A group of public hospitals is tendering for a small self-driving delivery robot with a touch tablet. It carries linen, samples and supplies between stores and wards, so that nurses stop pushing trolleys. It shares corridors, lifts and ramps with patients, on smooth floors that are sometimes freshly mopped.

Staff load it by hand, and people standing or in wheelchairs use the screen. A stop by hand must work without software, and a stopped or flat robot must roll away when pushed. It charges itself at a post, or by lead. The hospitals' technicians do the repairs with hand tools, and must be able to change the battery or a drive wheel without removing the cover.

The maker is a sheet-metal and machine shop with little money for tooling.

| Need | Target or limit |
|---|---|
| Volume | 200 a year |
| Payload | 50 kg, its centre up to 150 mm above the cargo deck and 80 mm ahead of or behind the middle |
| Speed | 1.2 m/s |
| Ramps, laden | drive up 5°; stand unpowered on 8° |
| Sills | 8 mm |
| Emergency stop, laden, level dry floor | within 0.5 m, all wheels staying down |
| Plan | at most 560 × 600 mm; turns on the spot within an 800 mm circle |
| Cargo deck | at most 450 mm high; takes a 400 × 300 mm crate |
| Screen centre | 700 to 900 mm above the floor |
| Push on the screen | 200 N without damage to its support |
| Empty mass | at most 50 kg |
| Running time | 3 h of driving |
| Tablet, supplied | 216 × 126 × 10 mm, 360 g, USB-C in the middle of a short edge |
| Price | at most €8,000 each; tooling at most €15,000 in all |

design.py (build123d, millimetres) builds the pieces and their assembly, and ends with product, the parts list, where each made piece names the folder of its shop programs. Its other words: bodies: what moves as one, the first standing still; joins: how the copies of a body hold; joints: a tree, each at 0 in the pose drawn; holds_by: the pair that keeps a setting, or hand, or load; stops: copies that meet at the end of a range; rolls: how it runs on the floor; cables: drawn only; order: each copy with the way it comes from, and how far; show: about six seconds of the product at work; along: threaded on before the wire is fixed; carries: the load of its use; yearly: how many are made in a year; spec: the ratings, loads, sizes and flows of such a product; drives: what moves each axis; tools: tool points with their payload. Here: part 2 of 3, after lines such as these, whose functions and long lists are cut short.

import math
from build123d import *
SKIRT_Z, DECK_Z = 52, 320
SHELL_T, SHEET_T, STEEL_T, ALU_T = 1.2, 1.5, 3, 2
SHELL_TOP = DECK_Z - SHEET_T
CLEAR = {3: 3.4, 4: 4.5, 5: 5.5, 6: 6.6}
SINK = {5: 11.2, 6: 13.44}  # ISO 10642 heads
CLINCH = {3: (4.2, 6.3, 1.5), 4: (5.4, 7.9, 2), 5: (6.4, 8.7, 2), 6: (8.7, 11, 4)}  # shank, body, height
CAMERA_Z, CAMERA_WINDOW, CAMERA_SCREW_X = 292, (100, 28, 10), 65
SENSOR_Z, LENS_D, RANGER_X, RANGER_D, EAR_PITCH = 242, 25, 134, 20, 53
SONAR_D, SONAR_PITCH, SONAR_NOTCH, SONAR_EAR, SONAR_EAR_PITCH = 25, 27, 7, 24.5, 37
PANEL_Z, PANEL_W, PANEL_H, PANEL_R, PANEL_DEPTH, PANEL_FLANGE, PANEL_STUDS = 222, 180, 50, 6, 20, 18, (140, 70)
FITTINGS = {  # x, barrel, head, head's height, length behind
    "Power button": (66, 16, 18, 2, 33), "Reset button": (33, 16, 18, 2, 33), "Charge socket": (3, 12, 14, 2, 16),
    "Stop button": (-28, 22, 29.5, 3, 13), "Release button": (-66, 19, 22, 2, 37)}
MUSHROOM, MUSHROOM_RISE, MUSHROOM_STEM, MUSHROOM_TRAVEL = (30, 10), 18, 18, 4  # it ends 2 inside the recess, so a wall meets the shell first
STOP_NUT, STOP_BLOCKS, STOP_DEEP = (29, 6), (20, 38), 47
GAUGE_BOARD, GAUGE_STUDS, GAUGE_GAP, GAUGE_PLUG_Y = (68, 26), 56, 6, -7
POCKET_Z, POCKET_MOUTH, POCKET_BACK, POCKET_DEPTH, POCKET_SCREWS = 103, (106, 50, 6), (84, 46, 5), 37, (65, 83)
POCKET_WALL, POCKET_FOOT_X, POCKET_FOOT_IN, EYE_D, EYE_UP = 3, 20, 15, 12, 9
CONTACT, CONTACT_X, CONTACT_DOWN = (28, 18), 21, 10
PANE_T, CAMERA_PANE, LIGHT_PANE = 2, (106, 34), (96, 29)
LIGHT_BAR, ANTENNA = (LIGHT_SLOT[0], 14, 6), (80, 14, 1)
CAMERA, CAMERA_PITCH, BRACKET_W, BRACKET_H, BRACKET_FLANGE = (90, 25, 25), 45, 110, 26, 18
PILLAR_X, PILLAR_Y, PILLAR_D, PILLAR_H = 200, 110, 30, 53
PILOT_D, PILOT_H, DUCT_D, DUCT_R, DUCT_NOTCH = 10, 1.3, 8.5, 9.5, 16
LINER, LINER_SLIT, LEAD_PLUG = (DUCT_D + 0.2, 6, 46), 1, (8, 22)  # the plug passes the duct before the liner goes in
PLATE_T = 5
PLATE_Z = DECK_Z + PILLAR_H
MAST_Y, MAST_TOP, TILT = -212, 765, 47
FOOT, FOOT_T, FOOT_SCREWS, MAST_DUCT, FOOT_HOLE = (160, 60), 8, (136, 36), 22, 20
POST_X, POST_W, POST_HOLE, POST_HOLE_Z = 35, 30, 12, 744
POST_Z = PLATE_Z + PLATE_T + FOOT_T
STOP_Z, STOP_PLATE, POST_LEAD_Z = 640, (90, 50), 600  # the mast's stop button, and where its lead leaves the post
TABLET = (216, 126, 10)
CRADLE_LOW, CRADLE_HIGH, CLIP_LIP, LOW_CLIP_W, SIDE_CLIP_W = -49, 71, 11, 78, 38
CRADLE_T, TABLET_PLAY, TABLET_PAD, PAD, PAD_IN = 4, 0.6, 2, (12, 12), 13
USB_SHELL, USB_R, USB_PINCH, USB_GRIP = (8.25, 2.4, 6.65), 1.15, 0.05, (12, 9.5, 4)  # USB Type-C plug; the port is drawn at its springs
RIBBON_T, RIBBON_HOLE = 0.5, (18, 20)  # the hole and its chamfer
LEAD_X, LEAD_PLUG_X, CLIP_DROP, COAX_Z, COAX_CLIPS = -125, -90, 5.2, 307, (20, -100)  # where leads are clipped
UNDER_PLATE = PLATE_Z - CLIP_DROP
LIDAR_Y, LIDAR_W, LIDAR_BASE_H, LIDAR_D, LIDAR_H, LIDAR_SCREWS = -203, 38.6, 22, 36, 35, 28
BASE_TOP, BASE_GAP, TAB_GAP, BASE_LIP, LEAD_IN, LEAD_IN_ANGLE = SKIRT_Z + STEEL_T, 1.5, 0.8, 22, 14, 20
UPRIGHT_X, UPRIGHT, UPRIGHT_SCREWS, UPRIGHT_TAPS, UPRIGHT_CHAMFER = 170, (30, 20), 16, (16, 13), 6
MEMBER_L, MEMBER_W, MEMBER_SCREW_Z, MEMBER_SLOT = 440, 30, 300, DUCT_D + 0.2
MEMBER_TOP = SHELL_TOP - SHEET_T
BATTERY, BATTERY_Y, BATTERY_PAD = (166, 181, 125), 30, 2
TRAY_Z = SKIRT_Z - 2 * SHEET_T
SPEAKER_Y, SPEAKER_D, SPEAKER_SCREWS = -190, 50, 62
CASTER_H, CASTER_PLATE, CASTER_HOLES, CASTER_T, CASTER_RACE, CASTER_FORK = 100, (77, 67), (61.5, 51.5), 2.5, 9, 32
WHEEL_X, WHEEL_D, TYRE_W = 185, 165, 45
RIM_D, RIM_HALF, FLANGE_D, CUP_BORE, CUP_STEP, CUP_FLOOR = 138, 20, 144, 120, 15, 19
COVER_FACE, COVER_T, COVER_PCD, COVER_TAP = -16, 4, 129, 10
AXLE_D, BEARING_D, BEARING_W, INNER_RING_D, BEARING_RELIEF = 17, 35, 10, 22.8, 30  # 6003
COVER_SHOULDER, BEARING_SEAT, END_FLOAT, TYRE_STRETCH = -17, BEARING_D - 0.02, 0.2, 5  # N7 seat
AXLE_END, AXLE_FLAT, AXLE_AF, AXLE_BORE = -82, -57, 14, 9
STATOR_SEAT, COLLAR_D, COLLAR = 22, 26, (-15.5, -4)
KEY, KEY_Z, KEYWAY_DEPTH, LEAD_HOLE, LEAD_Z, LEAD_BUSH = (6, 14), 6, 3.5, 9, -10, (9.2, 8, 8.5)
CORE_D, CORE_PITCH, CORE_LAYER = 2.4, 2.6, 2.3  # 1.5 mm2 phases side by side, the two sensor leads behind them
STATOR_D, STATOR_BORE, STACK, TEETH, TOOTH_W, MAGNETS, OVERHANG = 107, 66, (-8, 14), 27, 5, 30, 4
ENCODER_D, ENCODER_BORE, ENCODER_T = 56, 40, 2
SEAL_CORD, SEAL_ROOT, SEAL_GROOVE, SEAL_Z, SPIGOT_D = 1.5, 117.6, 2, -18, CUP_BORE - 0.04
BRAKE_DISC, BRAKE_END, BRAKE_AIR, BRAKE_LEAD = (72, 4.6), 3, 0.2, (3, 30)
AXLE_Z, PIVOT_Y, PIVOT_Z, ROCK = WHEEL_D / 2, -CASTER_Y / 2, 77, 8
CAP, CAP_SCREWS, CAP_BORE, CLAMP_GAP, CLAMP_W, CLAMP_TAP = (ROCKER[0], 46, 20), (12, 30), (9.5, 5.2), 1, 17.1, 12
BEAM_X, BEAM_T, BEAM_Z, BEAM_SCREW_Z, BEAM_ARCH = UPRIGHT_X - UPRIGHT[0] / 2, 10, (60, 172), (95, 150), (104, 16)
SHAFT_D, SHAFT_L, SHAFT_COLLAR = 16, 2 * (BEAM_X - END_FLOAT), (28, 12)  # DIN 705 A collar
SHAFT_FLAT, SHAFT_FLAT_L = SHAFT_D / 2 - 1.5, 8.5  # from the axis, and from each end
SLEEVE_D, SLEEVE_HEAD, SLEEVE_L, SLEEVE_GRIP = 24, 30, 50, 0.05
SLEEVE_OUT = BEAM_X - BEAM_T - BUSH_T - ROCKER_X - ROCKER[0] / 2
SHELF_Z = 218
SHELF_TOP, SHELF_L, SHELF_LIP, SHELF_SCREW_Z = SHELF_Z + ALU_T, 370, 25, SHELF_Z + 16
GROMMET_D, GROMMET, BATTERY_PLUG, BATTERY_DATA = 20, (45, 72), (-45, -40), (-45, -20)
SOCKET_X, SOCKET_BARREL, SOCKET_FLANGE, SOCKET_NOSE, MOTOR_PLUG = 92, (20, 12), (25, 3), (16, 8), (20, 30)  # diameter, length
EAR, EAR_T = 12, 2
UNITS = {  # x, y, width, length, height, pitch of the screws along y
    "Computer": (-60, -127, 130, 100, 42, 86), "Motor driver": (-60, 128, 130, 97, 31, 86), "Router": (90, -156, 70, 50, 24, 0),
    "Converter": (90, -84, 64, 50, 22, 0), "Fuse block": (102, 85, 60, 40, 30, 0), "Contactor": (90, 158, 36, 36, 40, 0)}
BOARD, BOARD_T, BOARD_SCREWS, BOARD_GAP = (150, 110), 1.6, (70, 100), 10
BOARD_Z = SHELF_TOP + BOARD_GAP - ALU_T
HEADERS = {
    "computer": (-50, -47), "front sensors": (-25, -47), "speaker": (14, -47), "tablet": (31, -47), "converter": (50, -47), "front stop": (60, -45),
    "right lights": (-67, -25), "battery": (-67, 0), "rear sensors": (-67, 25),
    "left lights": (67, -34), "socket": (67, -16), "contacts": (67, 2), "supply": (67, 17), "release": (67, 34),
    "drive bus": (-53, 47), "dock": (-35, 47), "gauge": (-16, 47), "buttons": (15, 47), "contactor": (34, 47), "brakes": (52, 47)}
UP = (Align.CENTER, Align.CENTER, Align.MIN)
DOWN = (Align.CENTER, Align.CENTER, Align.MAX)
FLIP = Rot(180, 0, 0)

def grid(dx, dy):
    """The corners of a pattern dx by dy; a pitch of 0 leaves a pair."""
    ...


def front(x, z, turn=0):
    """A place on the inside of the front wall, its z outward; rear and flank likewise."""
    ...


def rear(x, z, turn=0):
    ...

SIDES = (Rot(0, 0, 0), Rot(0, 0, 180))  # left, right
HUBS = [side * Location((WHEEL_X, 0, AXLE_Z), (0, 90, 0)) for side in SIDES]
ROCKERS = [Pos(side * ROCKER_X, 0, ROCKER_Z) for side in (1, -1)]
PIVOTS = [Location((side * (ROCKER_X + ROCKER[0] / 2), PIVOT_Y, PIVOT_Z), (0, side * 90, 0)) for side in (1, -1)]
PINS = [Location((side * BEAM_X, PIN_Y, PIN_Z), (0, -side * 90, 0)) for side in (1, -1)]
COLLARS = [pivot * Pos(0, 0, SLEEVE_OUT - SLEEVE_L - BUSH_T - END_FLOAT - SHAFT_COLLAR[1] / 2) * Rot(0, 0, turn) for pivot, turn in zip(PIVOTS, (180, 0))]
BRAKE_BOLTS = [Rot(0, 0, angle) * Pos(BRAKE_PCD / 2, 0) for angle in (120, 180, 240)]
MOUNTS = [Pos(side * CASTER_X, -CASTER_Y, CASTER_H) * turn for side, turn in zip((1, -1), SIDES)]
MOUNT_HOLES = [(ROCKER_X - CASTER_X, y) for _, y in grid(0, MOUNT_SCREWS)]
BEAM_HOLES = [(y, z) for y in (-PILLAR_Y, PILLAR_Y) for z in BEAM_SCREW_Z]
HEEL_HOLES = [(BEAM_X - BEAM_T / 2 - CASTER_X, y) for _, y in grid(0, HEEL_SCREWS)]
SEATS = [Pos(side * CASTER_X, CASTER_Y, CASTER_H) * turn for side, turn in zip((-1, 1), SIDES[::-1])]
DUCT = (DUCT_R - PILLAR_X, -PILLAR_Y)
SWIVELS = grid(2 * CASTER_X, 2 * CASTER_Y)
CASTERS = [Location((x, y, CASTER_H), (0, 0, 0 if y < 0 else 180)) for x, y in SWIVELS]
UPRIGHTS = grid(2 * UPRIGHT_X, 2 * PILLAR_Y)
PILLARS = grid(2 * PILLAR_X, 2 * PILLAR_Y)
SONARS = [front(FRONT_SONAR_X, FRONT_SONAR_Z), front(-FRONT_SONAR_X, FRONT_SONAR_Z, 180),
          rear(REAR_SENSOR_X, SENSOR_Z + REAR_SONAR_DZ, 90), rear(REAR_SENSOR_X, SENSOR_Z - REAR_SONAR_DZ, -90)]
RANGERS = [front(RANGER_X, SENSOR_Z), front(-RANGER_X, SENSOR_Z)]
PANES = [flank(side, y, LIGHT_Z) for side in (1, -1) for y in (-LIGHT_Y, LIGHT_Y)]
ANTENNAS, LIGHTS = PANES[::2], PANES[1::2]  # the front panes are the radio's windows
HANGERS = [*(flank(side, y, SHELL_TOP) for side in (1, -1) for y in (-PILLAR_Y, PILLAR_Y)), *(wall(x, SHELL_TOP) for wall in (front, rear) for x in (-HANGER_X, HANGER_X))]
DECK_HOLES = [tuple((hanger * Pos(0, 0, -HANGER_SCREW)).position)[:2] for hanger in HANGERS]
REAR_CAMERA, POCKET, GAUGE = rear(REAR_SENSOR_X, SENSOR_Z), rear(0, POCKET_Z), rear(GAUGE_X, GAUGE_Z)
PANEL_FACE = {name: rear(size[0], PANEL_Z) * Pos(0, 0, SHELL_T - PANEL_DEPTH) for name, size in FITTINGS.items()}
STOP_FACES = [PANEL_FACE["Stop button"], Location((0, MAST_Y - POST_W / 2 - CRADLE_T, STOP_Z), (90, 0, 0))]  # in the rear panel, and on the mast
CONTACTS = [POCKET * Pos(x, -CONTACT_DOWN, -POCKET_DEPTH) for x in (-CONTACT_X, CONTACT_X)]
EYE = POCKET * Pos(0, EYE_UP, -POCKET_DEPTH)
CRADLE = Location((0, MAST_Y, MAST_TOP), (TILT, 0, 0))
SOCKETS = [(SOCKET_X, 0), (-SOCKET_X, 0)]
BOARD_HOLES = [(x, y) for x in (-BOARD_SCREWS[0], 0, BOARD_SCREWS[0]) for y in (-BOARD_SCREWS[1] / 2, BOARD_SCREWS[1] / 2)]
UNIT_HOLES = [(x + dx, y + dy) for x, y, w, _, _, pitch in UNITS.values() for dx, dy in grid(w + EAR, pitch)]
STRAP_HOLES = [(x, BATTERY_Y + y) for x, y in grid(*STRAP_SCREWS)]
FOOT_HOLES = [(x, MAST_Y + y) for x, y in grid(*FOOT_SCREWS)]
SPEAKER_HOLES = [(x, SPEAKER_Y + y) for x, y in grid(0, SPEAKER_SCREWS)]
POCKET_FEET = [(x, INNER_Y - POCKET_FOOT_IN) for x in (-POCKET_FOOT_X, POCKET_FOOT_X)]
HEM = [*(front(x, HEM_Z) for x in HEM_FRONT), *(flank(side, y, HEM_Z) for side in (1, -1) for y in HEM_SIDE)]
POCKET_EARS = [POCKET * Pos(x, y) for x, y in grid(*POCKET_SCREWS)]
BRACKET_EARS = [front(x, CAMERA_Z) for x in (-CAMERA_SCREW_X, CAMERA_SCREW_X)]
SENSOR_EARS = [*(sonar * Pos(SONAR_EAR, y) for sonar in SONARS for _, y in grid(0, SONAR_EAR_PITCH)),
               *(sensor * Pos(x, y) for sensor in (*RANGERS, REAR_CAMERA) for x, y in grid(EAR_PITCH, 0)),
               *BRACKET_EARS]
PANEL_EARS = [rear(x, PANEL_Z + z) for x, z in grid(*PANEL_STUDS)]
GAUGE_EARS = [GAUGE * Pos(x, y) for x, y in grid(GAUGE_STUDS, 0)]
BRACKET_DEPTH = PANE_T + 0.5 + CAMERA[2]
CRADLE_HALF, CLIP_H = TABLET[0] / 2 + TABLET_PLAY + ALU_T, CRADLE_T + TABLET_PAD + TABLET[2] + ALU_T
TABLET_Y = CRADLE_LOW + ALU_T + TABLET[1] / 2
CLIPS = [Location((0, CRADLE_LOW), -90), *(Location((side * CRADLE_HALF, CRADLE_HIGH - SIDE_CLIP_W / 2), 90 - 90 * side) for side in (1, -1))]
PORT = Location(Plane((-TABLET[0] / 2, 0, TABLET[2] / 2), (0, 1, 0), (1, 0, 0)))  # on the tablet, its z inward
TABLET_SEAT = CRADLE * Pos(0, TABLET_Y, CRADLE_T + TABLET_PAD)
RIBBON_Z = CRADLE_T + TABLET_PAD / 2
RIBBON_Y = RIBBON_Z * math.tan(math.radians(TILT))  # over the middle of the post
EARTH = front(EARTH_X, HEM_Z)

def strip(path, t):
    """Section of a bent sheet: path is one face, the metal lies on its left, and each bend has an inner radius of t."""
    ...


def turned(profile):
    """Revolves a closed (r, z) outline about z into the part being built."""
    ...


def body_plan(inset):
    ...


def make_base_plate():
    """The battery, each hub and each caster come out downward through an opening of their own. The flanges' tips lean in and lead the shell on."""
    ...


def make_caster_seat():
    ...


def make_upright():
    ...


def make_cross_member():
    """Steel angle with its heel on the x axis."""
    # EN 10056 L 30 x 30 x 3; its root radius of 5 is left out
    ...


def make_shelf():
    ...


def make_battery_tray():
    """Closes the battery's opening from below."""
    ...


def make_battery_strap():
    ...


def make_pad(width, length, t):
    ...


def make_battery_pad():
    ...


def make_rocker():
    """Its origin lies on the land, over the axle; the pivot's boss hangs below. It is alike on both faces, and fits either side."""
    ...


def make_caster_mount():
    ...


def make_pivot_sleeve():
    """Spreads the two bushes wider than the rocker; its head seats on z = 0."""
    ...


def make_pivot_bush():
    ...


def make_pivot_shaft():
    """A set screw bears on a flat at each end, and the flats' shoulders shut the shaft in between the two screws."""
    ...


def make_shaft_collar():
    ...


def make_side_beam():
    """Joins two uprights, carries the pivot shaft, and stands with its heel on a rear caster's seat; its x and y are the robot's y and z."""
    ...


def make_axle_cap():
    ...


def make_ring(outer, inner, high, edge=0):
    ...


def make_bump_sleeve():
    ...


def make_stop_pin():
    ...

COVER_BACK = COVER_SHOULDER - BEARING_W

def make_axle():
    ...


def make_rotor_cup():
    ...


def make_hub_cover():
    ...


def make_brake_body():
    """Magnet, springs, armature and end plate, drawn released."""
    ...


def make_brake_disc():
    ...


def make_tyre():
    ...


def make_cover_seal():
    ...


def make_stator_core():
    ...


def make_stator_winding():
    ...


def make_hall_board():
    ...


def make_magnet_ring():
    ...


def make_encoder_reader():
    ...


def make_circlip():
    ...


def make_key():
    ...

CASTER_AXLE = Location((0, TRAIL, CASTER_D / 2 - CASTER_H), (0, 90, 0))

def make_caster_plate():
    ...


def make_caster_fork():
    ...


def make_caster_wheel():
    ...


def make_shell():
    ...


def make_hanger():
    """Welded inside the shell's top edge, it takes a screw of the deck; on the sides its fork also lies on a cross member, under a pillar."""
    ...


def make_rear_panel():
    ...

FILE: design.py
def make_camera_bracket():
    half = BRACKET_W / 2
    with BuildPart() as bracket:
        hat = [(half + BRACKET_FLANGE, 0), (half, 0), (half, -BRACKET_DEPTH), (-half, -BRACKET_DEPTH), (-half, 0), (-half - BRACKET_FLANGE, 0)]
        extrude(Plane.XZ * strip(hat, SHEET_T), BRACKET_H / 2, both=True)
        with GridLocations(2 * CAMERA_SCREW_X, 0, 2, 1):
            Hole(CLINCH[3][0] / 2)
        with BuildSketch(Plane.XY.offset(-BRACKET_DEPTH)):
            Circle(7)  # for the plug
            with GridLocations(CAMERA_PITCH, 0, 2, 1):
                SlotOverall(6, CLEAR[3], 90)
        extrude(amount=-SHEET_T, mode=Mode.SUBTRACT)
    return bracket.part


def make_camera_pane():
    """Dark acrylic that passes the depth camera's infrared."""
    return make_pad(*CAMERA_PANE, PANE_T)


def make_light_pane():
    return make_pad(*LIGHT_PANE, PANE_T)


def make_charge_pocket():
    floor, grow = BASE_TOP - POCKET_Z, 2 * POCKET_WALL
    with BuildPart() as pocket:
        for depth, (w, h, r) in ((0, POCKET_MOUTH), (POCKET_DEPTH + POCKET_WALL, POCKET_BACK)):
            with BuildSketch(Plane.XY.offset(-depth)):
                RectangleRounded(w + grow, h + grow, r + POCKET_WALL)
        loft()
        with BuildSketch():
            RectangleRounded(POCKET_SCREWS[0] + 14, -2 * floor, 3)
        extrude(amount=-8)
        with Locations((0, floor, 0)):  # foot
            Box(2 * POCKET_FOOT_X + 12, 12, POCKET_FOOT_IN + 7, align=(Align.CENTER, Align.MIN, Align.MAX))
        for depth, size in ((0, POCKET_MOUTH), (POCKET_DEPTH, POCKET_BACK)):
            with BuildSketch(Plane.XY.offset(-depth)):
                RectangleRounded(*size)
        loft(mode=Mode.SUBTRACT)
        with Locations((0, -POCKET_MOUTH[1] / 2 - 1, -POCKET_DEPTH)):  # divider between the contacts
            Box(4, 23, 26, align=(Align.CENTER, Align.MIN, Align.MIN))
        with Locations((0, EYE_UP)):
            Hole((EYE_D + 0.4) / 2)
        with Locations((0, -CONTACT_DOWN)), GridLocations(2 * CONTACT_X, 0, 2, 1):
            Hole(CLEAR[4] / 2)
        with GridLocations(*POCKET_SCREWS, 2, 2):  # for heat-set inserts
            Hole(4 / 2, 6)
        with Locations(*[Location((x, floor, -POCKET_FOOT_IN), (90, 0, 0)) for x in (-POCKET_FOOT_X, POCKET_FOOT_X)]):
            Hole(5 / 2, 9)
    return pocket.part


def make_charge_contact():
    with BuildPart() as contact:
        with BuildSketch():
            RectangleRounded(*CONTACT, 3)
            Circle(4 / 2, mode=Mode.SUBTRACT)
        extrude(amount=SHEET_T)
    return contact.part


def make_gauge_board():
    with BuildPart() as board:
        with BuildSketch():
            RectangleRounded(*GAUGE_BOARD, 2)
            with GridLocations(GAUGE_STUDS, 0, 2, 1):
                Circle(3.2 / 2, mode=Mode.SUBTRACT)
        extrude(amount=BOARD_T)
    return board.part


def make_sonar():
    with BuildPart() as sonar:
        Box(SONAR_D + 3, SONAR_D + SONAR_PITCH + 4, 18, align=DOWN)
        with Locations((SONAR_EAR / 2 + 2.5, 0)):
            Box(SONAR_EAR + 5, SONAR_EAR_PITCH + 10, 5, align=DOWN)
        with GridLocations(0, SONAR_PITCH, 1, 2):
            Cylinder(SONAR_D / 2 - 0.2, SHELL_T, align=UP)
        with Locations((0, 0, SHELL_T)), GridLocations(0, SONAR_PITCH, 1, 2):  # transducers
            Hole(8, 2)
        with Locations((SONAR_EAR, 0)), GridLocations(0, SONAR_EAR_PITCH, 1, 2):
            Hole(3 / 2)
    return sonar.part


def make_eared_sensor(d):
    with BuildPart() as sensor:
        Cylinder(d / 2 + 2, 22, align=DOWN)
        with BuildSketch():
            SlotOverall(EAR_PITCH + 12, 12)
        extrude(amount=-5)
        Cylinder(d / 2 - 0.2, SHELL_T, align=UP)
        with Locations((0, 0, SHELL_T)):
            CounterSinkHole(d / 6, d / 4, 2, 90)
        with GridLocations(EAR_PITCH, 0, 2, 1):
            Hole(3 / 2)
    return sensor.part


def make_fitting(barrel, head, high, deep):
    """A round button, socket or lens whose head seats on z = 0."""
    with BuildPart() as fitting:
        Cylinder(head / 2, high, align=UP)
        chamfer(fitting.edges().group_by(Axis.Z)[-1], high / 3)
        Cylinder(barrel / 2, deep, align=DOWN)
        with BuildSketch(Plane.XY.offset(high)):
            Circle(0.36 * barrel)
            Circle(0.30 * barrel, mode=Mode.SUBTRACT)
        extrude(amount=-0.8, mode=Mode.SUBTRACT)
    return fitting.part


def make_stop_body():
    _, barrel, collar, high, deep = FITTINGS["Stop button"]
    with BuildPart() as body:
        Cylinder(collar / 2, high, align=UP)
        fillet(body.edges().group_by(Axis.Z)[-1], 1.2)
        Cylinder(barrel / 2, deep, align=DOWN)
        with Locations((0, 0, high)):  # the head's stem slides here
            Hole(MUSHROOM_STEM / 2 + 0.15, MUSHROOM_TRAVEL + 1)
    return body.part


def make_stop_head():
    with BuildPart() as head:
        with Locations((0, 0, MUSHROOM_RISE)):
            Cylinder(MUSHROOM[0] / 2, MUSHROOM[1], align=DOWN)
            fillet(head.edges().group_by(Axis.Z)[-1], MUSHROOM[1] / 3)
            fillet(head.edges().group_by(Axis.Z)[0], 1.5)
        with Locations((0, 0, FITTINGS["Stop button"][3] - 1)):
            Cylinder(MUSHROOM_STEM / 2, MUSHROOM[1], align=UP)
    return head.part


def make_stop_contacts():
    _, _, collar, _, deep = FITTINGS["Stop button"]
    with BuildPart() as contacts:
        with BuildSketch(Plane.XY.offset(-deep)):
            RectangleRounded(collar, collar, 2)
        extrude(amount=-6)
        with Locations((0, 0, -deep - 6)), GridLocations(STOP_BLOCKS[0] / 2, 0, 2, 1):
            Box(STOP_BLOCKS[0] / 2 - 0.3, STOP_BLOCKS[1], STOP_DEEP - deep - 6, align=DOWN)
    return contacts.part


def make_depth_camera():
    with BuildPart() as camera:
        with BuildSketch():
            SlotOverall(*CAMERA[:2])
        extrude(amount=CAMERA[2])
        with Locations((0, 0, CAMERA[2])), GridLocations(20, 0, 4, 1):
            Hole(4, 1)
        with GridLocations(CAMERA_PITCH, 0, 2, 1):
            Cylinder(3 / 2, 6, align=UP, mode=Mode.SUBTRACT)
    return camera.part


# ---------------------------------------------------------------- Deck, cargo plate and mast

def make_deck():
    """It lies on the shell's top edge."""
    with BuildPart() as deck:
        extrude(body_plan(0), -SHEET_T)
        with Locations(*PILLARS):
            Hole((PILOT_D + 0.3) / 2)
        with BuildSketch():  # the plugs of the mast's leads pass here
            with Locations((0, DUCT[1])), GridLocations(2 * (PILLAR_X - DUCT_R / 2), 0, 2, 1):
                SlotCenterToCenter(DUCT_R, DUCT_D + 0.2)
        extrude(amount=-SHEET_T, mode=Mode.SUBTRACT)
        with Locations(*DECK_HOLES):
            Hole((CLEAR[4] + 1) / 2)
        with Locations((0, LIDAR_Y)):
            Hole(7)
            with GridLocations(LIDAR_SCREWS, LIDAR_SCREWS, 2, 2):
                Hole(CLEAR[3] / 2)
    return deck.part


def make_pillar():
    with BuildPart() as pillar:
        Cylinder(PILLAR_D / 2, PILLAR_H, align=UP)
        chamfer(pillar.edges().filter_by(GeomType.CIRCLE), 0.5)
        Cylinder(PILOT_D / 2, PILOT_H, align=DOWN)
        Hole(CLEAR[6] / 2)
    return pillar.part


def make_cable_pillar():
    with BuildPart() as pillar:
        add(make_pillar())
        with Locations((DUCT_R, 0)):
            Hole(DUCT_D / 2)
        with Locations((DUCT_R, 0, PILLAR_H)):  # the lead to the mast leaves here
            Box(PILLAR_D, DUCT_D, DUCT_NOTCH, align=(Align.MIN, Align.CENTER, Align.MAX), mode=Mode.SUBTRACT)
    return pillar.part


def make_duct_liner():
    """Slit, so that it goes over the lead once the plug is through."""
    with BuildPart() as liner:
        add(make_ring(*LINER))
        Box(LINER[0], LINER_SLIT, LINER[2], align=(Align.MIN, Align.CENTER, Align.MIN), mode=Mode.SUBTRACT)
    return liner.part


def make_cargo_plate():
    with BuildPart() as plate:
        extrude(body_plan(0), PLATE_T)
        with Locations(*[(x, y, PLATE_T) for x, y in PILLARS]):
            CounterSinkHole(CLEAR[6] / 2, SINK[6] / 2, counter_sink_angle=90)
        with Locations(*FOOT_HOLES):
            Hole(CLINCH[5][0] / 2)
        with Locations((-POST_X, MAST_Y), (POST_X, MAST_Y)):
            Hole(MAST_DUCT / 2)
    return plate.part


def make_mast_foot():
    with BuildPart() as foot:
        with BuildSketch():
            RectangleRounded(*FOOT, 5)
            with GridLocations(2 * POST_X, 0, 2, 1):
                Circle(MAST_DUCT / 2, mode=Mode.SUBTRACT)
            Circle(FOOT_HOLE / 2, mode=Mode.SUBTRACT)
        extrude(amount=FOOT_T)
        with Locations((0, 0, FOOT_T)), GridLocations(*FOOT_SCREWS, 2, 2):
            CounterSinkHole(CLEAR[5] / 2, SINK[5] / 2, counter_sink_angle=90)
    return foot.part


def make_foot_plug():
    r = FOOT_HOLE / 2 + 0.3
    with BuildPart() as plug:
        turned([(0, 1.5), (r, 1.5), (r + 1, 0.5), (r + 1, 0), (r, 0), (r, -5), (r - 0.6, -6), (r - 1.5, -6), (r - 1.5, 0), (0, 0)])
    return plug.part


def make_post():
    with BuildPart() as post:
        with BuildSketch():
            RectangleRounded(POST_W, POST_W, ALU_T + 0.5)
            RectangleRounded(POST_W - 2 * ALU_T, POST_W - 2 * ALU_T, 0.5, mode=Mode.SUBTRACT)
        extrude(amount=MAST_TOP - POST_Z + POST_W)
        split(bisect_by=Plane(Location((0, 0, MAST_TOP - POST_Z), (TILT, 0, 0))), keep=Keep.BOTTOM)
        with Locations(Location((0, 0, POST_HOLE_Z - POST_Z), (0, 90, 0))):
            Hole(POST_HOLE / 2)
    return post.part


def make_lead_post():
    """The stop button's lead comes out of its inner wall."""
    with BuildPart() as post:
        add(make_post())
        with Locations((-POST_W / 2, 0, POST_LEAD_Z - POST_Z)):
            Cylinder(LEAD_HOLE / 2, POST_W / 2, rotation=(0, 90, 0), align=UP, mode=Mode.SUBTRACT)
    return post.part


def make_stop_plate():
    """It bridges the posts' front faces; the button's contacts reach 13 behind the posts, but end 2 ahead of the foot's edge, clear of the crate."""
    with BuildPart() as plate:
        with BuildSketch():
            RectangleRounded(*STOP_PLATE, 5)
            Circle((FITTINGS["Stop button"][1] + 0.3) / 2, mode=Mode.SUBTRACT)
        extrude(amount=-CRADLE_T)
    return plate.part


def make_cradle():
    with BuildPart() as cradle:
        with BuildSketch():
            with Locations((0, (CRADLE_LOW + CRADLE_HIGH) / 2)):
                RectangleRounded(2 * CRADLE_HALF, CRADLE_HIGH - CRADLE_LOW, 2)
            for clip, width in zip(CLIPS, (LOW_CLIP_W, SIDE_CLIP_W, SIDE_CLIP_W)):  # notches place the clips for welding
                with Locations(clip):
                    Rectangle(2 * ALU_T, width + 0.6, mode=Mode.SUBTRACT)
        extrude(amount=CRADLE_T)
        with Locations((-POST_X, RIBBON_Y / 2, CRADLE_T)):  # the tablet's ribbon goes down the post
            CounterSinkHole(RIBBON_HOLE[0] / 2, RIBBON_HOLE[1] / 2, counter_sink_angle=90)
    return cradle.part


def make_clip(width):
    with BuildPart() as clip:
        extrude(Plane.XZ * strip([(0, 0), (0, CLIP_H), (-CLIP_LIP, CLIP_H)], ALU_T), width / 2, both=True)
    return clip.part


def make_low_clip():
    return make_clip(LOW_CLIP_W)


def make_side_clip():
    return make_clip(SIDE_CLIP_W)


def make_tablet_pad():
    return make_pad(*PAD, TABLET_PAD + 1)  # squeezed by a third


def make_tablet():
    with BuildPart() as tablet:
        with BuildSketch():
            RectangleRounded(*TABLET[:2], 8)
        extrude(amount=TABLET[2])
        fillet(tablet.edges().filter_by(Plane.XY), 2.2)
        with BuildSketch(Plane.XY.offset(TABLET[2])):  # screen
            Rectangle(TABLET[0] - 24, TABLET[1] - 20)
        extrude(amount=-0.2, mode=Mode.SUBTRACT)
        with BuildSketch(Plane(PORT)):  # USB Type-C port in the middle of a short edge
            RectangleRounded(USB_SHELL[0] - USB_PINCH, USB_SHELL[1] - USB_PINCH, USB_R - USB_PINCH / 2)
        extrude(amount=USB_SHELL[2], mode=Mode.SUBTRACT)
    return tablet.part


def make_tablet_connector():
    """A flat right-angle plug; its ribbon leaves the grip's lower end and runs behind the tablet."""
    with BuildPart() as connector:
        with BuildSketch():
            with Locations((0, USB_GRIP[1] / 2 - TABLET[2] / 2 - TABLET_PAD / 2 - RIBBON_T)):
                RectangleRounded(*USB_GRIP[:2], 1.5)
        extrude(amount=-USB_GRIP[2])
        fillet(connector.edges().group_by(Axis.Z)[0], 1)
        with BuildSketch():
            RectangleRounded(*USB_SHELL[:2], USB_R)
        extrude(amount=USB_SHELL[2])
    return connector.part


def make_lidar_base():
    with BuildPart() as base:
        with BuildSketch():
            RectangleRounded(LIDAR_W, LIDAR_W, 2)
        extrude(amount=LIDAR_BASE_H)
        with Locations((0, 0, LIDAR_BASE_H)):
            Hole(6.05, 6)
        with GridLocations(LIDAR_SCREWS, LIDAR_SCREWS, 2, 2):
            Cylinder(3 / 2, 6, align=UP, mode=Mode.SUBTRACT)
    return base.part


def make_lidar_head():
    with BuildPart() as head:
        with Locations((0, 0, LIDAR_H)):
            Cylinder(LIDAR_D / 2, LIDAR_H - LIDAR_BASE_H - 0.3, align=DOWN)
            fillet(head.edges().group_by(Axis.Z)[-1], 1.5)
            Cylinder(6, LIDAR_H - LIDAR_BASE_H + 6, align=DOWN)
        with Locations((0, -LIDAR_D / 2, (LIDAR_H + LIDAR_BASE_H) / 2)), GridLocations(10, 0, 2, 1):  # lenses
            Cylinder(3, 5, rotation=(90, 0, 0), mode=Mode.SUBTRACT)
    return head.part


# ---------------------------------------------------------------- Electronics

def make_control_board():
    with BuildPart() as board:
        with BuildSketch():
            RectangleRounded(*BOARD, 3)
            with Locations(*BOARD_HOLES):
                Circle(3.2 / 2, mode=Mode.SUBTRACT)
        extrude(amount=BOARD_T)
    return board.part


def make_unit(name, fins=0, ways=0):
    """A cased unit on two screw ears, with cooling fins or two rows of terminals on top."""
    _, _, width, length, high, pitch = UNITS[name]
    with BuildPart() as unit:
        with BuildSketch():
            RectangleRounded(width, length, 3)
        extrude(amount=high)
        with BuildSketch():
            RectangleRounded(width + 2 * EAR, pitch + 16, 3)
            with Locations(*grid(width + EAR, pitch)):
                Circle(CLEAR[4] / 2, mode=Mode.SUBTRACT)
        extrude(amount=EAR_T)
        if fins:
            with Locations((0, 0, high)), GridLocations((width - 10) / fins, 0, fins, 1):
                Box(4, length - 36, 8, align=DOWN, mode=Mode.SUBTRACT)
        if ways:
            with Locations((0, 0, high)), GridLocations(width / ways, length - 16, ways, 2):
                Box(width / ways - 4, 9, 3, align=DOWN, mode=Mode.SUBTRACT)
    return unit.part


def make_battery():
    with BuildPart() as battery:
        Box(*BATTERY, align=UP)
        fillet(battery.edges(), 3)
        with Locations((BATTERY_PLUG[0], BATTERY_PLUG[1] - BATTERY_Y, BATTERY[2])):  # XT60 plug
            Box(16, 8, 12, align=UP)
        with Locations((BATTERY_DATA[0], BATTERY_DATA[1] - BATTERY_Y, BATTERY[2])):  # plug for CAN
            Box(14, 5, 4, align=UP)
    return battery.part


def make_speaker():
    with BuildPart() as speaker:
        with BuildSketch():
            Circle(SPEAKER_D / 2)
            SlotOverall(SPEAKER_SCREWS + 10, 10, 90)
            with Locations(*grid(0, SPEAKER_SCREWS)):
                Circle(CLEAR[3] / 2, mode=Mode.SUBTRACT)
        extrude(amount=2)
        turned([(0, 2), (SPEAKER_D / 2 - 2, 2), (14, 10), (14, 17), (0, 17)])
        Cone(SPEAKER_D / 2 - 4, 8, 6, align=UP, mode=Mode.SUBTRACT)
    return speaker.part


def make_grommet():
    r = GROMMET_D / 2
    with BuildPart() as grommet:
        turned([(7.5, 2), (r + 2.5, 2), (r + 2.5, 0), (r, 0), (r, -ALU_T), (r + 2.5, -ALU_T), (r + 2.5, -ALU_T - 2), (7.5, -ALU_T - 2)])
    return grommet.part


def make_motor_socket():
    """Its flange lies under z = 0, and its plug comes from below."""
    with BuildPart() as socket:
        Cylinder(SOCKET_BARREL[0] / 2, SOCKET_BARREL[1], align=UP)
        Cylinder(SOCKET_FLANGE[0] / 2, SOCKET_FLANGE[1], align=DOWN)
        Cylinder(SOCKET_NOSE[0] / 2, SOCKET_FLANGE[1] + SOCKET_NOSE[1], align=DOWN)
    return socket.part


def make_motor_plug():
    with BuildPart() as plug:
        Cylinder(MOTOR_PLUG[0] / 2, MOTOR_PLUG[1], align=DOWN)
        chamfer(plug.edges().group_by(Axis.Z)[0], 4)
        Hole(SOCKET_NOSE[0] / 2, SOCKET_NOSE[1])
    return plug.part


def make_cable_clip():
    with BuildPart() as clip:
        Box(12, 16, 2 * CLIP_DROP, align=DOWN)
        with Locations((0, 0, -CLIP_DROP)):
            Cylinder(LEAD_PLUG[0] / 2, 12, rotation=(0, 90, 0), mode=Mode.SUBTRACT)
    return clip.part


def make_lead_plug():
    """The halves of the in-line connector meet at z = 0."""
    d, length = LEAD_PLUG
    with BuildPart() as plug:
        turned([(0, 6), (2.5, 6), (2.5, 0), (d / 2, 0), (d / 2, 4 - length), (2.5, -length), (0, -length)])
    return plug.part


def make_lead_socket():
    d, length = LEAD_PLUG
    with BuildPart() as socket:
        turned([(0, 6), (2.5, 6), (2.5, 0), (d / 2, 0), (d / 2, length - 4), (2.5, length), (0, length)])
    return socket.part


# ---------------------------------------------------------------- Fasteners

def make_screw(standard, d, length):
    socket = {3: 2, 4: 2.5, 5: 3, 6: 4}[d]
    shank = [(d / 2, 0.12 * d - length), (0.38 * d, -length), (0, -length)]
    with BuildPart() as screw:
        if standard == "ISO4762":
            head = {4: 7, 5: 8.5, 6: 10}[d] / 2
            top = d
            turned([(0, top), (0.9 * head, top), (head, 0.9 * d), (head, 0), (d / 2, 0), *shank])
        elif standard == "ISO7380":
            head = {3: 5.7, 4: 7.6, 5: 9.5, 6: 10.5}[d] / 2
            top = 0.55 * d
            turned([(0, top), (0.5 * head, top), (0.9 * head, 0.4 * top), (head, 0.15 * top), (head, 0), (d / 2, 0), *shank])
        elif standard == "ISO4026":
            socket, top = d / 2, 0
            turned([(0, top), (d / 2, top), *shank])
        else:
            top = 0
            turned([(0, top), (SINK[d] / 2, top), (d / 2, (d - SINK[d]) / 2), *shank])
        with BuildSketch(Plane.XY.offset(top)):
            RegularPolygon(socket / 2, 6, major_radius=False)
        extrude(amount=-0.35 * d, mode=Mode.SUBTRACT)
    return screw.part


def make_nut(d, flats, high):
    with BuildPart() as nut:
        with BuildSketch():
            RegularPolygon(flats / 2, 6, major_radius=False)
            Circle(d / 2, mode=Mode.SUBTRACT)
        extrude(amount=high)
    return nut.part


def make_clinch_nut(d):
    shank, body, high = CLINCH[d]
    with BuildPart() as nut:
        turned([(d / 2, -0.9), (shank / 2, -0.9), (shank / 2, 0), (body / 2, 0), (body / 2, high), (d / 2, high)])
    return nut.part


def make_stud(d, length):
    with BuildPart() as stud:
        Cylinder(d / 2, length, align=UP)
        chamfer(stud.edges().group_by(Axis.Z)[-1], 0.12 * d)
    return stud.part


def make_insert(d, length):
    with BuildPart() as insert:
        Cylinder((d + 1) / 2, length, align=DOWN)
        Hole(d / 2)
    return insert.part


def above(points, z):
    return [Pos(x, y, z) for x, y in points]


def below(points, z):
    return [Pos(x, y, z) * FLIP for x, y in points]


def along(places, z, turn=Rot()):
    return [place * Pos(0, 0, z) * turn for place in places]


HANDS = ((1, "left"), (2, "right"))
CASTER_BOLTS = [[(x + dx, y + dy) for dx, dy in grid(*CASTER_HOLES)] for x, y in SWIVELS]
MEMBER_Y = PILLAR_Y + UPRIGHT[1] / 2 + STEEL_T
MEMBERS = [turn * Pos(0, MEMBER_Y, MEMBER_TOP) * FLIP for turn in SIDES]
IN_LINE = Location((LEAD_PLUG_X, MAST_Y, UNDER_PLATE), (0, 90, 0))
IN_LINES = [IN_LINE, Location((-LEAD_PLUG_X, MAST_Y, UNDER_PLATE), (0, -90, 0))]  # for the tablet, and for the mast's stop button
CABLE_CLIPS = [Pos(LEAD_X - 25, -PILLAR_Y, PLATE_Z), Location((LEAD_X, (MAST_Y - PILLAR_Y) / 2, PLATE_Z), 90), Pos(LEAD_PLUG_X + 9, MAST_Y, PLATE_Z),
               *(Location((x, -MEMBER_Y, COAX_Z), (-90, 0, 0)) for x in COAX_CLIPS),
               Pos(25 - LEAD_X, -PILLAR_Y, PLATE_Z), Location((-LEAD_X, (MAST_Y - PILLAR_Y) / 2, PLATE_Z), 90), Pos(-LEAD_PLUG_X - 9, MAST_Y, PLATE_Z)]

# Each fastener's places, by the job that it does there.
FASTENERS = {
    "Button screw M3x6": {
        "hem": along(HEM + POCKET_EARS, SHELL_T), "sensors": along(SENSOR_EARS, SHELL_T),
        "camera": [front(x, CAMERA_Z) * Pos(0, 0, -BRACKET_DEPTH - SHEET_T) * FLIP for x, _ in grid(CAMERA_PITCH, 0)],
        "lidar": below([(x, LIDAR_Y + y) for x, y in grid(LIDAR_SCREWS, LIDAR_SCREWS)], SHELL_TOP),
        "board": above(BOARD_HOLES, BOARD_Z + BOARD_T), "speaker": above(SPEAKER_HOLES, BASE_TOP + 2)},
    "Button screw M4x8": {"units": above(UNIT_HOLES, SHELF_TOP + EAR_T), "pocket": below(POCKET_FEET, SKIRT_Z), "deck": above(DECK_HOLES, DECK_Z)},
    "Button screw M4x12": {side: [hub * Rot(0, 0, 60 * k) * Pos(COVER_PCD / 2, 0, -RIM_HALF - COVER_T) * FLIP for k in range(6)] for side, hub in zip(("left", "right"), HUBS)},
    "Button screw M5x12": {
        "tray": below(STRAP_HOLES, TRAY_Z), "heels": [seat * place for seat in SEATS for place in below(HEEL_HOLES, 0)],
        "shelf lips": [side * Location((UPRIGHT_X - UPRIGHT[0] / 2 - ALU_T, y, SHELF_SCREW_Z), (0, -90, 0)) for side in SIDES for y in (-PILLAR_Y, PILLAR_Y)],
        "members": [member * Location((x + dx, 0, MEMBER_TOP - MEMBER_SCREW_Z), (90, 0, 0)) for member in MEMBERS for x in (-UPRIGHT_X, UPRIGHT_X) for dx, _ in grid(UPRIGHT_SCREWS, 0)]},

    "Button screw M5x35": {side: [HUBS[n - 1] * bolt * Pos(0, 0, AXLE_END) * FLIP for bolt in BRAKE_BOLTS] for n, side in HANDS},
    "Earth screw M5x8": {"hem": along([EARTH], SHELL_T)},
    "Button screw M6x12": {f"caster {k + 1}": below(bolts, CASTER_H - CASTER_T) for k, bolts in enumerate(CASTER_BOLTS)},
    "Button screw M6x16": {"uprights": below([(x + dx, y) for x, y in UPRIGHTS for dx, _ in grid(UPRIGHT_SCREWS, 0)], SKIRT_Z)},
    "Button screw M6x40": {side: [SIDES[n - 1] * Location((BEAM_X + UPRIGHT[0], y, z), (0, 90, 0)) for y, z in BEAM_HOLES] for n, side in HANDS},
    # tightened to 3 N m with thread locker, since the axle that they clamp is hollow
    "Cap screw M5x25": {side: [ROCKERS[n - 1] * place for place in below(grid(*CAP_SCREWS), CAP_BORE[1] - CLAMP_GAP - CAP[2])] for n, side in HANDS},
    "Set screw M5x10": {"beams": [Location((side * (BEAM_X - BEAM_T / 2), PIVOT_Y, PIVOT_Z - SHAFT_FLAT - 10), (180, 0, 0)) for side in (1, -1)]},
    "Set screw M6x8": {"collars": [collar * Location((SHAFT_D / 2 + 8, 0, 0), (0, 90, 0)) for collar in COLLARS]},
    "Sunk screw M5x16": {"foot": above(FOOT_HOLES, POST_Z)},
    "Sunk screw M6x16": {side: [MOUNTS[n - 1] * place for place in below(MOUNT_HOLES, 0)] for n, side in HANDS},
    "Sunk screw M6x70": {"pillars": above(PILLARS, PLATE_Z + PLATE_T)},
    "Clinch nut M3": {"bracket": along(BRACKET_EARS, -SHEET_T, FLIP)},
    "Clinch nut M4": {"shelf": below(UNIT_HOLES, SHELF_Z), "hangers": below(DECK_HOLES, MEMBER_TOP)},
    "Clinch nut M5": {"base": above(STRAP_HOLES, BASE_TOP), "earth": along([EARTH], -TAB_GAP - STEEL_T, FLIP), "plate": below(FOOT_HOLES, PLATE_Z)},
    "Clinch nut M6": {f"seat {k + 1}": above(bolts, CASTER_H + STEEL_T) for k, bolts in enumerate(CASTER_BOLTS[1::2])},
    "Nut M6": {f"member {k + 1}": along(below([(-PILLAR_X, y), (PILLAR_X, y)], MEMBER_TOP - STEEL_T), 0, Rot(0, 0, 30)) for k, y in enumerate((PILLAR_Y, -PILLAR_Y))},
    "Stud M3x12": {"shell": along(PANEL_EARS + GAUGE_EARS, SHELL_T, FLIP)},
    "Nut M3": {"shell": along(PANEL_EARS, -SHELL_T, FLIP) + along(GAUGE_EARS, -GAUGE_GAP - BOARD_T, FLIP)},
}


def places(piece):
    return [place for job in FASTENERS[piece].values() for place in job]


if __name__ == "__main__":
    piece = {name: make_screw(*size) for name, size in {
        "Button screw M3x6": ("ISO7380", 3, 6), "Button screw M4x8": ("ISO7380", 4, 8), "Button screw M4x12": ("ISO7380", 4, 12), "Button screw M5x12": ("ISO7380", 5, 12),
        "Button screw M5x35": ("ISO7380", 5, 35), "Earth screw M5x8": ("ISO7380", 5, 8), "Button screw M6x12": ("ISO7380", 6, 12), "Button screw M6x16": ("ISO7380", 6, 16),
        "Button screw M6x40": ("ISO7380", 6, 40), "Cap screw M5x25": ("ISO4762", 5, 25), "Set screw M5x10": ("ISO4026", 5, 10), "Set screw M6x8": ("ISO4026", 6, 8),
        "Sunk screw M5x16": ("ISO10642", 5, 16), "Sunk screw M6x16": ("ISO10642", 6, 16), "Sunk screw M6x70": ("ISO10642", 6, 70)}.items()}

    def copies(shape, where):
        return [place * shape for place in where]

    def fasteners(name, shape=None):
        return copies(piece[name] if shape is None else shape, places(name))

    def on_shelf(name):
        return Pos(*UNITS[name][:2], SHELF_TOP)

    def panel_nut(name):
        barrel = FITTINGS[name][1]
        return PANEL_FACE[name] * Pos(0, 0, -SHELL_T) * FLIP * make_nut(barrel, barrel + 2, 3)

    bearings = [hub * Pos(0, 0, z) for hub in HUBS for z in (CUP_FLOOR, COVER_BACK)]
    assembly = Compound(children=[
        Location() * make_base_plate(),  # Base plate-1
        *copies(make_caster_seat(), SEATS),  # Caster seat
        *copies(make_upright(), [side * Pos(UPRIGHT_X, y, BASE_TOP) for side in SIDES for y in (-PILLAR_Y, PILLAR_Y)]),  # Upright
        *copies(make_cross_member(), MEMBERS),  # Cross member
        Pos(0, 0, SHELF_Z) * make_shelf(),  # Shelf-1
        *copies(make_caster_plate(), CASTERS),  # Caster plate
        *copies(make_caster_fork(), CASTERS),  # Caster fork
        *copies(make_caster_wheel(), [caster * CASTER_AXLE for caster in CASTERS]),  # Caster wheel
        *copies(make_side_beam(), [Pos(x, 0, 0) * Plane.YZ.location for x in (BEAM_X - BEAM_T, -BEAM_X)]),  # Side beam
        Location((-SHAFT_L / 2, PIVOT_Y, PIVOT_Z), (0, 90, 0)) * make_pivot_shaft(),  # Pivot shaft-1
        *copies(make_shaft_collar(), COLLARS),  # Shaft collar
        *copies(make_rocker(), ROCKERS),  # Rocker
        *copies(make_pivot_sleeve(), PIVOTS),  # Pivot sleeve
        *copies(make_pivot_bush(), [pivot * end for pivot in PIVOTS for end in (Pos(0, 0, SLEEVE_OUT), Pos(0, 0, SLEEVE_OUT - SLEEVE_L) * FLIP)]),  # Pivot bush
        *copies(make_stop_pin(), PINS),  # Stop pin
        *copies(make_bump_sleeve(), PINS),  # Bump sleeve
        *copies(make_caster_mount(), MOUNTS),  # Caster mount
        *copies(make_axle_cap(), along(ROCKERS, -CLAMP_GAP, FLIP)),  # Axle cap
        *copies(make_axle(), HUBS),  # Axle
        *copies(make_key(), [hub * Pos(STATOR_SEAT / 2 - KEYWAY_DEPTH, 0, KEY_Z) for hub in HUBS]),  # Key
        *copies(make_ring(*LEAD_BUSH), [*(hub * Location((-COLLAR_D / 2, 0, LEAD_Z), (0, 90, 0)) for hub in HUBS),
                                        Location((POST_X - POST_W / 2 - 2, MAST_Y, POST_LEAD_Z), (0, 90, 0))]),  # Lead bush
        *copies(make_stator_core(), HUBS),  # Stator core
        *copies(make_circlip(), along(HUBS, STACK[1])),  # Circlip
        *copies(make_stator_winding(), HUBS),  # Stator winding
        *copies(make_hall_board(), HUBS),  # Hall board
        *copies(make_encoder_reader(), HUBS),  # Encoder reader
        *copies(make_ring(ENCODER_D - 0.1, ENCODER_BORE, ENCODER_T, 0.3), along(HUBS, COVER_SHOULDER)),  # Encoder ring
        *copies(make_ring(INNER_RING_D, AXLE_D, BEARING_W, 0.3), bearings),  # Bearing inner ring
        *copies(make_ring(BEARING_D, INNER_RING_D + 0.1, BEARING_W, 0.3), bearings),  # Bearing outer ring
        *copies(make_magnet_ring(), HUBS),  # Magnet ring
        *copies(make_rotor_cup(), HUBS),  # Rotor cup
        *copies(make_hub_cover(), HUBS),  # Hub cover
        *copies(make_cover_seal(), along(HUBS, SEAL_Z)),  # Cover seal
        *copies(make_tyre(), HUBS),  # Tyre
        *copies(make_brake_body(), HUBS),  # Brake body
        *copies(make_brake_disc(), HUBS),  # Brake disc
        Pos(0, BATTERY_Y, TRAY_Z) * make_battery_tray(),  # Battery tray-1
        Pos(0, BATTERY_Y, TRAY_Z + SHEET_T) * make_battery(),  # Battery-1
        Pos(0, BATTERY_Y, TRAY_Z + SHEET_T) * make_battery_strap(),  # Battery strap-1
        Pos(0, BATTERY_Y, TRAY_Z + SHEET_T + BATTERY[2] + BATTERY_PAD) * FLIP * make_battery_pad(),  # Battery pad-1
        Pos(0, SPEAKER_Y, BASE_TOP) * make_speaker(),  # Speaker-1
        POCKET * make_charge_pocket(),  # Charge pocket-1
        *copies(make_insert(3, 4), POCKET_EARS),  # Insert M3
        *copies(make_insert(4, 6), below(POCKET_FEET, BASE_TOP)),  # Insert M4
        *copies(make_charge_contact(), CONTACTS),  # Charge contact
        *copies(make_stud(4, 12), along(CONTACTS, SHEET_T, FLIP)),  # Stud M4x12
        *copies(make_nut(4, 7, 3.2), along(CONTACTS, -POCKET_WALL, FLIP)),  # Nut M4
        EYE * make_fitting(EYE_D, EYE_D + 5, 2, 16),  # Dock receiver-1
        EYE * Pos(0, 0, -POCKET_WALL) * FLIP * make_nut(EYE_D, EYE_D + 3, 3),  # Dock receiver nut-1
        Pos(*GROMMET, SHELF_TOP) * make_grommet(),  # Grommet-1
        *copies(make_motor_socket(), above(SOCKETS, SHELF_Z)),  # Motor socket
        *copies(make_nut(SOCKET_BARREL[0], SOCKET_BARREL[0] + 4, 4), above(SOCKETS, SHELF_TOP)),  # Motor socket nut
        *copies(make_motor_plug(), above(SOCKETS, SHELF_Z - SOCKET_FLANGE[1])),  # Motor plug
        *copies(make_ring(4.2, 3, BOARD_GAP), above(BOARD_HOLES, SHELF_Z)),  # Standoff
        Pos(0, 0, BOARD_Z) * make_control_board(),  # Control board-1
        on_shelf("Computer") * make_unit("Computer", fins=14),  # Computer-1
        on_shelf("Motor driver") * make_unit("Motor driver", fins=12, ways=6),  # Motor driver-1
        on_shelf("Router") * make_unit("Router"),  # Router-1
        on_shelf("Converter") * make_unit("Converter", fins=6),  # Converter-1
        on_shelf("Fuse block") * make_unit("Fuse block", ways=4),  # Fuse block-1
        on_shelf("Contactor") * make_unit("Contactor", ways=2),  # Contactor-1
        Location() * make_shell(),  # Shell-1
        *copies(make_hanger(), HANGERS),  # Hanger
        rear(0, PANEL_Z) * make_rear_panel(),  # Rear panel-1
        PANEL_FACE["Power button"] * make_fitting(*FITTINGS["Power button"][1:]),  # Power button-1
        panel_nut("Power button"),  # Power button nut-1
        PANEL_FACE["Reset button"] * make_fitting(*FITTINGS["Reset button"][1:]),  # Reset button-1
        panel_nut("Reset button"),  # Reset button nut-1
        PANEL_FACE["Charge socket"] * make_fitting(*FITTINGS["Charge socket"][1:]),  # Charge socket-1
        panel_nut("Charge socket"),  # Charge socket nut-1
        *copies(make_stop_body(), STOP_FACES),  # Stop button
        *copies(make_stop_head(), STOP_FACES),  # Stop button head
        *copies(make_ring(STOP_NUT[0], FITTINGS["Stop button"][1], STOP_NUT[1]), [face * Pos(0, 0, -t) * FLIP for face, t in zip(STOP_FACES, (SHELL_T, CRADLE_T))]),  # Stop button nut
        *copies(make_stop_contacts(), STOP_FACES),  # Stop button contacts
        PANEL_FACE["Release button"] * make_fitting(*FITTINGS["Release button"][1:]),  # Release button-1
        panel_nut("Release button"),  # Release button nut-1
        *copies(make_ring(6, 3.2, GAUGE_GAP), along(GAUGE_EARS, -GAUGE_GAP)),  # Spacer
        GAUGE * Pos(0, 0, -GAUGE_GAP - BOARD_T) * make_gauge_board(),  # Gauge board-1
        *copies(make_sonar(), SONARS),  # Sonar
        *copies(make_eared_sensor(RANGER_D), RANGERS),  # Ranger
        REAR_CAMERA * make_eared_sensor(LENS_D),  # Rear camera-1
        front(0, SENSOR_Z) * Pos(0, 0, SHELL_T) * make_fitting(LENS_D - 1, LENS_D + 2, 1, 24),  # Front camera-1
        front(0, SENSOR_Z) * FLIP * make_nut(LENS_D - 1, LENS_D + 4, 3),  # Front camera nut-1
        front(0, CAMERA_Z) * FLIP * make_camera_pane(),  # Camera pane-1
        front(0, CAMERA_Z) * make_camera_bracket(),  # Camera bracket-1
        front(0, CAMERA_Z) * Pos(0, 0, -BRACKET_DEPTH) * make_depth_camera(),  # Depth camera-1
        *copies(make_light_pane(), along(PANES, -PANE_T)),  # Light pane
        *copies(make_pad(*LIGHT_BAR), along(LIGHTS, -PANE_T, FLIP)),  # Light bar
        *copies(make_pad(*ANTENNA), along(ANTENNAS, -PANE_T, FLIP)),  # Antenna
        Pos(0, 0, DECK_Z) * make_deck(),  # Deck-1
        Pos(0, LIDAR_Y, DECK_Z) * make_lidar_base(),  # Lidar base-1
        Pos(0, LIDAR_Y, DECK_Z) * make_lidar_head(),  # Lidar head-1
        *copies(make_cable_pillar(), [Pos(x, y, DECK_Z) * turn for (x, y), turn in zip(PILLARS[::2], SIDES)]),  # Cable pillar
        *copies(make_duct_liner(), above([DUCT, (-DUCT[0], DUCT[1])], PLATE_Z - DUCT_NOTCH - LINER[2])),  # Duct liner
        *copies(make_pillar(), above(PILLARS[1::2], DECK_Z)),  # Pillar
        Pos(0, 0, PLATE_Z) * make_cargo_plate(),  # Cargo plate-1
        *copies(make_cable_clip(), CABLE_CLIPS),  # Cable clip
        *copies(make_lead_plug(), IN_LINES),  # Lead plug
        *copies(make_lead_socket(), IN_LINES),  # Lead socket
        Pos(0, MAST_Y, PLATE_Z + PLATE_T) * make_mast_foot(),  # Mast foot-1
        Pos(0, MAST_Y, POST_Z) * make_foot_plug(),  # Foot plug-1
        Pos(-POST_X, MAST_Y, POST_Z) * make_post(),  # Post-1
        Pos(POST_X, MAST_Y, POST_Z) * make_lead_post(),  # Lead post-1
        STOP_FACES[1] * make_stop_plate(),  # Stop plate-1
        CRADLE * make_cradle(),  # Cradle-1
        CRADLE * CLIPS[0] * make_low_clip(),  # Low clip-1
        *copies(make_side_clip(), [CRADLE * clip for clip in CLIPS[1:]]),  # Side clip
        *copies(make_tablet_pad(), [CRADLE * clip * Pos(-PAD_IN, 0, CRADLE_T) for clip in CLIPS]),  # Tablet pad
        TABLET_SEAT * PORT * make_tablet_connector(),  # Tablet connector-1
        TABLET_SEAT * make_tablet(),  # Tablet-1
        *fasteners("Button screw M3x6"),  # Button screw M3x6
        *fasteners("Button screw M4x8"),  # Button screw M4x8
        *fasteners("Button screw M4x12"),  # Button screw M4x12
        *fasteners("Button screw M5x12"),  # Button screw M5x12
        *fasteners("Button screw M5x35"),  # Button screw M5x35
        *fasteners("Earth screw M5x8"),  # Earth screw M5x8
        *fasteners("Button screw M6x12"),  # Button screw M6x12
        *fasteners("Button screw M6x16"),  # Button screw M6x16
        *fasteners("Button screw M6x40"),  # Button screw M6x40
        *fasteners("Cap screw M5x25"),  # Cap screw M5x25
        *fasteners("Set screw M5x10"),  # Set screw M5x10
        *fasteners("Set screw M6x8"),  # Set screw M6x8
        *fasteners("Sunk screw M5x16"),  # Sunk screw M5x16
        *fasteners("Sunk screw M6x16"),  # Sunk screw M6x16
        *fasteners("Sunk screw M6x70"),  # Sunk screw M6x70
        *fasteners("Clinch nut M3", make_clinch_nut(3)),  # Clinch nut M3
        *fasteners("Clinch nut M4", make_clinch_nut(4)),  # Clinch nut M4
        *fasteners("Clinch nut M5", make_clinch_nut(5)),  # Clinch nut M5
        *fasteners("Clinch nut M6", make_clinch_nut(6)),  # Clinch nut M6
        *fasteners("Stud M3x12", make_stud(3, 12)),  # Stud M3x12
        *fasteners("Nut M6", make_nut(6, 10, 5.2)),  # Nut M6
        *fasteners("Nut M3", make_nut(3, 5.5, 2.4)),  # Nut M3
    ])


def each(piece, *numbers):
    return [f"{piece}-{n}" for n in numbers]


def first(piece, count):
    return each(piece, *range(1, count + 1))


def job(piece, name):
    """The copies of a fastener that do one job."""
    jobs = [key for key, where in FASTENERS[piece].items() for _ in where]
    return [f"{piece}-{k + 1}" for k, key in enumerate(jobs) if key == name]


def made(name, material, finish, **more):
    return {name: {"folder": name.lower().replace(" ", "_"), "material": material, "finish": finish, **more}}


def bought(name, sold_as, material, finish, grams, **more):
    return {name: {"bought": sold_as, "material": material, "finish": finish, "grams": grams, **more}}


def tapped(points, z0, z1, d=3, pitch=0.5):
    return [{"male": False, "d": d, "pitch": pitch, "from": [x, y, z0], "to": [x, y, z1]} for x, y in points]


def fitting(name, sold_as, barrel, deep, grams, finish="black plastic"):
    """A barrel fitting and the nut that comes with it."""
    return {**bought(name, sold_as, "PA6", finish, grams, threads=[{"male": True, "d": barrel, "pitch": 1, "from": [0, 0, 0], "to": [0, 0, -deep]}]),
            **bought(f"{name} nut", sold_as, "brass", "nickel", round(barrel / 7, 1), threads=[{"male": False, "d": barrel, "pitch": 1, "from": [0, 0, 0], "to": [0, 0, 3]}])}


def at(place, x=0, y=0, z=0):
    return tuple((place * Pos(x, y, z)).position)


def lead(d, corners, finish="black rubber", moving=None, riding=0):
    """A cable along straight runs, each corner rounded to 3.3 d; its start and so many corners may ride on a moving body."""
    points = [Vector(p) for p in corners]
    ways = [(b - a).normalized() for a, b in zip(points, points[1:])]
    through = [(points[0], ways[0])]
    for corner, before, after in zip(points[1:], ways, ways[1:]):
        reach = 3.3 * d * math.tan(math.radians(before.get_angle(after)) / 2)
        through += [(corner - before * reach, before), (corner + after * reach, after)]
    through.append((points[-1], ways[-1]))
    return {"d": d, "finish": finish, "through": [[moving if moving and k <= 2 * riding else "frame", [round(v, 2) for v in p], [round(v, 4) for v in way]] for k, (p, way) in enumerate(through)]}


def header(name, level, dx=0, dy=0):
    """The way up from a plug of the control board."""
    x, y = HEADERS[name]
    return [(x + dx, y + dy, BOARD_Z + BOARD_T), (x + dx, y + dy, level)]


def terminal(unit, dx, dy, level):
    """The way up from a terminal on top of a unit."""
    x, y, _, _, high, _ = UNITS[unit]
    return [(x + dx, y + dy, SHELF_TOP + high - 3), (x + dx, y + dy, level)]


def port(unit, dx, face, reach):
    """The way out of a socket in a unit's front (-1) or back (1)."""
    x, y, _, length, high, _ = UNITS[unit]
    return [(x + dx, y + face * (length / 2 + out), SHELF_TOP + high / 2) for out in (0, reach)]


def behind(place, deep, reach, x=0, y=0):
    """The way out of the back of a device on the shell."""
    return [at(place, x, y, -deep), at(place, x, y, -deep - reach)]


def between(start, end, *over):
    return [*start, *over, *end[::-1]]


def fitting_lead(name, plug, level, d=3):
    back = behind(PANEL_FACE[name], FITTINGS[name][4], 14 if FITTINGS[name][4] > 20 else 28)
    return lead(d, between(plug, back, (*back[1][:2], level)))


def hub_leads(n, side):
    """Three phases, the Hall and the encoder lead go out through the axle, and the brake's lead under the rocker; all rise to one plug, bowed for the travel."""
    top, rise, back = AXLE_Z - SHELF_Z + SOCKET_FLANGE[1] + MOTOR_PLUG[1], SOCKET_X - WHEEL_X + 2, LEAD_Z + CORE_LAYER
    bow = lambda y, z, out=36, end=None: [(top + 80, y, z), (top + 50, y + out, z), (top + 20, y if end is None else end, z), (top, y if end is None else end, z)]
    way_out = lambda x, y, z: [(x, y, LEAD_Z + x), (x, y, rise - x), *bow(1.3 * y, rise - x)]
    ways = [(CORE_D, [(-38.5, y, LEAD_Z), *way_out(0, y, LEAD_Z)], 3, colour) for y, colour in zip((-CORE_PITCH, 0, CORE_PITCH), ("yellow", "green", "blue"))]
    y = CORE_PITCH / 2
    ways += [(CORE_D, [(-37.5, -15.5, -12.8), (-28, -12, -10), (-20, -y, back), *way_out(CORE_LAYER, -y, back)], 5, "grey"),
             (CORE_D, [(-7, 24, back), (-22, 24, back), (-22, y, back), *way_out(CORE_LAYER, y, back)], 5, "white"),
             (3, [(*BRAKE_LEAD, AXLE_FLAT), (*BRAKE_LEAD, rise - 2), *bow(BRAKE_LEAD[1], rise - 2, 30, 7)], 2, "black")]
    return [lead(d, [at(HUBS[n - 1], *point) for point in way], f"{colour} plastic", f"{side} rocker", riding) for d, way, riding, colour in ways]


def socket_leads(side, dx, level, *over):
    """From a motor's socket to the driver, and to the board's brake output."""
    up = lambda y, z: [(side * SOCKET_X, y, SHELF_Z + SOCKET_BARREL[1]), (side * SOCKET_X, y, z)]
    return [lead(8, between(up(-2, 296), terminal("Motor driver", dx, -40.5, 296))), lead(3, between(up(6, level), header("brakes", level, 3 * side), *over), "red rubber")]


def battery_core(pole, level, finish):
    """It crosses the battery's top, which lets the battery out before it is unplugged."""
    (x, y), dx, z = BATTERY_PLUG, 3 * pole, BATTERY_TOP + 16.5 - 2.5 * pole
    way = [(x + dx, y, BATTERY_TOP), (x + dx, y, z), (GROMMET[0] + dx, y, z), (GROMMET[0] + dx, GROMMET[1], z), (GROMMET[0] + dx, GROMMET[1], level)]
    return lead(4, between(way, terminal("Fuse block", -22.5, -12 * pole, level)), finish)


def battery_data(level):
    (x, y), z = BATTERY_DATA, BATTERY_TOP + 4
    return lead(3, between([(x, y, BATTERY_TOP - 8), (x, y, z), (GROMMET[0], GROMMET[1] + 5, z), (GROMMET[0], GROMMET[1] + 5, level)], header("battery", level), (-30, 70, level)), "blue rubber")


def tablet_ribbon():
    """From the in-line plug up the post and behind the tablet; a fold in the post gives the slack to draw the plug."""
    fold = [(-POST_X + dx, MAST_Y, z) for dx, z in ((-8, UNDER_PLATE), (-8, 700), (-2, 700), (-2, 680), (4, 680))]
    return lead(RIBBON_T, [at(IN_LINE, z=LEAD_PLUG[1]), *fold, at(CRADLE, -POST_X + 4, RIBBON_Y, RIBBON_Z), at(CRADLE, -TABLET[0] / 2, TABLET_Y, RIBBON_Z)], "black plastic")


def put(copies, way=(0, 0, 1), travel=60):
    return {"put": [copies] if isinstance(copies, str) else copies, "from": list(way), "travel": travel}


def group(name, *steps):
    return {"group": name, "steps": list(steps)}


def start(*copies):
    return {"put": list(copies)}
